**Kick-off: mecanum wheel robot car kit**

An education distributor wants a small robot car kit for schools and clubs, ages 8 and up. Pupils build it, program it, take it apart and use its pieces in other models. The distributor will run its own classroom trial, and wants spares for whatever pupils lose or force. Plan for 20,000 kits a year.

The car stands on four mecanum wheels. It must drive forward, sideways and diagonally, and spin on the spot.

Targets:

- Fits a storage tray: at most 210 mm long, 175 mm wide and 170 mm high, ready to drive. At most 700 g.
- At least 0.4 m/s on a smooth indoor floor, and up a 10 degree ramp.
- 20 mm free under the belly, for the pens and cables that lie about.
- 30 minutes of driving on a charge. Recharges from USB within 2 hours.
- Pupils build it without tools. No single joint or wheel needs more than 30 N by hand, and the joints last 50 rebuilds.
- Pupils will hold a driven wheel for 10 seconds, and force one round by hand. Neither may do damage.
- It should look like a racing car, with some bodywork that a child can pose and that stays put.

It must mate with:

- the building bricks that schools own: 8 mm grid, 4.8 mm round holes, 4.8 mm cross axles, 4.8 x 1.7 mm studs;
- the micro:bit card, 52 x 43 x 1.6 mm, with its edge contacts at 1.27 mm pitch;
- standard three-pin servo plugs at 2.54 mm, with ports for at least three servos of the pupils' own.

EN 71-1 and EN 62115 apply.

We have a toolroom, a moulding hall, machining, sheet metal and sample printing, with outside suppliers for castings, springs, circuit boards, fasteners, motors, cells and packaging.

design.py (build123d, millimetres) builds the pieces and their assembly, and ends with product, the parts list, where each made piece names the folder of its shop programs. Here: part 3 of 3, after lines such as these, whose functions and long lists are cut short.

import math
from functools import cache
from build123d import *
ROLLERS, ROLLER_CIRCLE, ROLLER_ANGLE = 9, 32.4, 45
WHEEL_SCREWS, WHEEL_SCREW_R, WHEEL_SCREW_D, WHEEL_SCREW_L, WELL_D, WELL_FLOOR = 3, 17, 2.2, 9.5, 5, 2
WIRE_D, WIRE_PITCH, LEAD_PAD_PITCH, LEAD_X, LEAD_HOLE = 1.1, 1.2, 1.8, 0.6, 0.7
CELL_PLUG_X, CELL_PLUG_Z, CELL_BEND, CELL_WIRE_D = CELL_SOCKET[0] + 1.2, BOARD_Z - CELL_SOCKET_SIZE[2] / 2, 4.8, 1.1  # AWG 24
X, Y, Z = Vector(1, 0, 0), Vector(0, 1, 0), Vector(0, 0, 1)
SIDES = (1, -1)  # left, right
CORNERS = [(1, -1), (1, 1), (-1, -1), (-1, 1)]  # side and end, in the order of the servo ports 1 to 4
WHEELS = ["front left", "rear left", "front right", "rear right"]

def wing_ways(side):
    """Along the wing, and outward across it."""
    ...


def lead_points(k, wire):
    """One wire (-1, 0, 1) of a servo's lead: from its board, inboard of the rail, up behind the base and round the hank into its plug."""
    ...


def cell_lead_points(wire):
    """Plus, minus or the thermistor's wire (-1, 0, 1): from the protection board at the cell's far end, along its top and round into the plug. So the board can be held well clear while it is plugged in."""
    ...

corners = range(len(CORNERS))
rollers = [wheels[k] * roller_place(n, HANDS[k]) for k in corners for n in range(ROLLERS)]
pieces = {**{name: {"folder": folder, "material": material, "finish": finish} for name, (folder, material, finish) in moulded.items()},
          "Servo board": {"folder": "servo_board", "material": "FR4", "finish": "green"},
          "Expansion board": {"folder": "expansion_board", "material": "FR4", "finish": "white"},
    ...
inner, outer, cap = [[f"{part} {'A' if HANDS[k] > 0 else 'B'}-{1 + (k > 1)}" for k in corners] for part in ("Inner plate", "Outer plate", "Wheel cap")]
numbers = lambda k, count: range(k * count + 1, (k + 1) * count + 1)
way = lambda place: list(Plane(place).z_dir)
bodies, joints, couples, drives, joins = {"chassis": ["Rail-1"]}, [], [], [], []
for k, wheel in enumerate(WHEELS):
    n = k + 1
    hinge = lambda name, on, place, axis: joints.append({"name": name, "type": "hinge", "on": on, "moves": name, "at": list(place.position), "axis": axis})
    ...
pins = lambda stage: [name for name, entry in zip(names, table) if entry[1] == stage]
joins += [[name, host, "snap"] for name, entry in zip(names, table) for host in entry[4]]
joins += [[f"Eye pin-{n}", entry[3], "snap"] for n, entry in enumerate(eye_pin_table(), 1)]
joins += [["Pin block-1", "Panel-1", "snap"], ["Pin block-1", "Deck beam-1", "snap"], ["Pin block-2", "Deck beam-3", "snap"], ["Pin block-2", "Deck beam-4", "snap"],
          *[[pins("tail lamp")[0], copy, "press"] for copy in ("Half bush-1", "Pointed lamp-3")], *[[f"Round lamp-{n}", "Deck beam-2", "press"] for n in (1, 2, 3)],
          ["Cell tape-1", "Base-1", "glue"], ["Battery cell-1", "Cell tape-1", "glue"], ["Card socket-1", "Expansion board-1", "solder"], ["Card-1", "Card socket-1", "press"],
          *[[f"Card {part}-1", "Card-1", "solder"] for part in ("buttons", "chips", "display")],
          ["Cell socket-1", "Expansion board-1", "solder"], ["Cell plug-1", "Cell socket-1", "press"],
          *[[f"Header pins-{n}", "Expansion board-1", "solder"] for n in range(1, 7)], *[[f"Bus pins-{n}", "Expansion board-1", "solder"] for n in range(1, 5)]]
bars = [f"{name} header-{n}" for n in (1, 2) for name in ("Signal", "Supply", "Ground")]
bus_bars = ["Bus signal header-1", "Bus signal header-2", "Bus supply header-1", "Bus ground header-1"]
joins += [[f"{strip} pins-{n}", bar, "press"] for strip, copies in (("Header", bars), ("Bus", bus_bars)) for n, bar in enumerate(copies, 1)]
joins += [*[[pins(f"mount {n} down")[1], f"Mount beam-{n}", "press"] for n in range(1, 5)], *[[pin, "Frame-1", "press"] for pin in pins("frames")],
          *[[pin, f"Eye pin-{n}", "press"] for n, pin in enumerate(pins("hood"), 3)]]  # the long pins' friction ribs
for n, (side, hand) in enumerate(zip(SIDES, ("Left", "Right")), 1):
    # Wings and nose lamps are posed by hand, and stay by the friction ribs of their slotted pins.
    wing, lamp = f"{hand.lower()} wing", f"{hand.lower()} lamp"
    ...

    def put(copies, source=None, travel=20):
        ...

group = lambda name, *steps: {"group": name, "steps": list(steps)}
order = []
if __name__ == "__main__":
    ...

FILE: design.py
    for k, (side, end) in enumerate(CORNERS):
        n, out = k + 1, X * side
        order += [group(f"motor {n}", put([f"Motor stator-{n}", f"Motor rotor-{n}", f"Pinion-{n}"]), put(f"Servo board-{n}", -out), put(f"Lead grommet-{n}", -out)),
                  group(f"clutch {n}", put(f"Output axle-{n}"), put(f"Output gear-{n}", -out)),
                  group(f"servo {n}", put(f"Servo body-{n}"), put([f"Output shaft-{n}", f"Middle shaft-{n}"], out), put(f"@motor {n}", -out),
                        *[put(f"{name} gear-{n}", out, 25) for name in ("First", "Second", "Third")], put(f"@clutch {n}", out, 25), put(f"Servo top-{n}", out, 25), put(f"Servo bottom-{n}", -out),
                        put([f"Servo screw-{m}" for m in numbers(k, 4)], -out, 30)),
                  *[group(f"roller {m}", put(f"Roller core-{m}"), put(f"Roller tyre-{m}", way(rollers[m - 1]), 40), put(f"Roller pin-{m}", way(rollers[m - 1]), 45)) for m in numbers(k, ROLLERS)],
                  group(f"wheel {n}", put(inner[k]), put(f"Wheel hub-{n}", out), *[put(f"@roller {m}", way(rollers[m - 1]), 50) for m in numbers(k, ROLLERS)], put(outer[k], out, 30),
                        put([f"Wheel screw-{m}" for m in numbers(k, WHEEL_SCREWS)], -out, 30), put(cap[k], out)),
                  group(f"mount {n}", put(f"Mount beam-{n}"), put(pins(f"mount {n} down"), -Z, 25), put(pins(f"mount {n} up"), Z))]
    order += [group("board", put("Expansion board-1"), put([f"Standoff-{n}" for n in range(1, 5)], -Z), put("Card socket-1", Z), put("Cell socket-1", -Z),
                    *[put([f"Header pins-{n}", bar], Z) for n, bar in enumerate(bars, 1)], *[put([f"Bus pins-{n}", bar], Z) for n, bar in enumerate(bus_bars, 1)],
                    {"put": ["Cell plug-1"], "path": [[5, 0, 0], [0, 0, -15]]}),
              group("controller", put("Base-1"), put("Cell tape-1", Z), put("Battery cell-1", Z), put("@board", Z), put([f"Board screw-{n}" for n in range(1, 5)], -Z)),
              group("keel", put(["Cross beam-3", "Cross beam-4"]), put(pins("under"), Z), put(["Rail-3", "Rail-4"], Z), put(["Eye pin-1", "Eye pin-2"], Z), put(pins("chin"), -Y), put("Chin beam-1", -Y)),
              group("nose", put("Nose beam-1"), put(["Eye pin-3", "Eye pin-4"], Y), put(pins("hood"), Z, 25), put("Nose beam-2", -Z), put("Panel-1", Z), put("Pin block-1", Y), put(pins("studs"), Z), put("Deck beam-1", Y)),
              group("tail", put("Nose beam-3"), put(pins("tail shelf"), Z), put("Panel-2", Z),
                    *[put(copy, X * side) for n, side in enumerate(SIDES, 1) for copy in (pins(f"tail {n}"), f"Eye pin-{n + 4}")]),
              group("wing mount", put("Pin block-2"), put("Deck beam-3", -Y), put("Deck beam-4", Y), put(["Eye pin-7", "Eye pin-8"], Y), put(pins("saddles"), Z), put(["Saddle beam-1", "Saddle beam-2"], Z),
                    put(pins("tie"), Z), put("Saddle beam-3", Z), put(pins("tail lamp"), Z), put("Half bush-1", Z), put("Pointed lamp-3", Z)),
              *[group(f"wing {n}", put(f"Eye pin-{n + 8}"), put(pins(f"hinge {n}"), wing_ways(side)[1]), put(f"{hand} link-1", wing_ways(side)[1]), put(pins(f"wing {n}"), wing_ways(side)[0]),
                      put(f"{hand} wing-1", wing_ways(side)[0])) for n, (side, hand) in enumerate(zip(SIDES, ("Left", "Right")), 1)],
              put(["Rail-1", "Rail-2"]), *[put(f"@mount {n}", -Z) for n in range(1, 5)], put(pins("rails"), Z), put(["Cross beam-1", "Cross beam-2"], Z),
              *[put(f"@servo {n}", -Z, 30) for n in range(1, 5)], put("@keel", -Z, 40), put("@tail", Z, 30),
              put(pins("frames"), Z), put("Frame-1", Z), put("Frame-2", Z), put(pins("dash"), -Y), put("@nose", -Y, 50),
              *[put(copy, X * side) for n, side in enumerate(SIDES, 1) for copy in (pins(f"roll bar {n}"), f"Roll bar-{n}")],
              put(pins("base"), Z), put("@controller", Z, 30), put(pins("wing mount"), Y), put("@wing mount", Y, 50), put("@wing 1", Z, 30), put("@wing 2", Z, 30),
              put(pins("light bar"), -Y), put("Deck beam-2", -Y), *[put(f"Round lamp-{n}", -Y) for n in (1, 2, 3)], put(pins("lamps"), -Y), put(["Pointed lamp-1", "Pointed lamp-2"], -Y),
              *[put(f"Servo plug-{n}", Z) for n in range(1, 5)], *[put(f"@wheel {k + 1}", X * side, 30) for k, (side, _) in enumerate(CORNERS)],
              put(["Card-1", "Card contacts-1", "Card buttons-1", "Card chips-1", "Card display-1"], Z)]

    product = {
        "name": "Mecanum wheel robot car kit (toy)",
        "yearly": 20000,
        "pieces": pieces, "bodies": bodies, "joins": joins, "joints": joints, "couples": couples, "drives": drives, "order": order,
        "rolls": {"along": [0, -1, 0], "wheels": [[wheel, *[f"Roller tyre-{m}" for m in numbers(k, ROLLERS)]] for k, wheel in enumerate(WHEELS)]},
        # Rails: the cell gives 3.7 V to the boost stage, 0.7 A running and 3.5 A while four servos start; a resettable fuse of 2 A guards it against a short.
        # The boost stage gives 5 V, 2.2 A to the servo header; a regulator gives 3.3 V, 0.2 A to the I/O header, the helper controller and, through a diode, the card's socket.
        # USB brings 5 V through a resettable fuse of 0.5 A to the charger alone, which gives the cell 0.3 A (0.75 C). The two motor ports and servo ports 0, 5, 6 and 7 are spare.
        # Each wheel's motor is soldered to the H-bridge on its servo board, which its three-wire lead joins to port 1, 2, 3 or 4.
        # A held wheel makes its clutch click round; if the gears themselves jam, the motor's own resettable fuse (0.2 A hold, 0.42 A trip) ends the 0.55 A stall.
        # There is no brake or encoder. The boost stage is the drives' only source, and the power button shuts it down, on charge too.
        "cables": [{"d": WIRE_D, "finish": finish, "through": lead_points(k, wire)} for k in corners for wire, finish in ((1, "#f08a1c rubber"), (0, "#d8261c rubber"), (-1, "#6b3a26 rubber"))]
                  + [{"d": CELL_WIRE_D, "finish": finish, "through": cell_lead_points(wire)} for wire, finish in ((-1, "#d8261c rubber"), (0, "black rubber"), (1, "white rubber"))],
        "show": [{"light": True, "move": {"left wing": 35, "right wing": 35, "left lamp": 90, "right lamp": 90}, "seconds": 0.8}, {"move": {"roll": 300}, "seconds": 1.8}, {"move": {"roll": -100}, "seconds": 2},
                 {"move": {"roll": 0}, "seconds": 0.8}, {"move": {"left wing": 0, "right wing": 0, "left lamp": 0, "right lamp": 0}, "seconds": 0.6}],
        "spec": {"grams": 600, "volts": 3.7, "watts": 2.6, "run_hours": 0.5},  # the mass is an estimate
    }
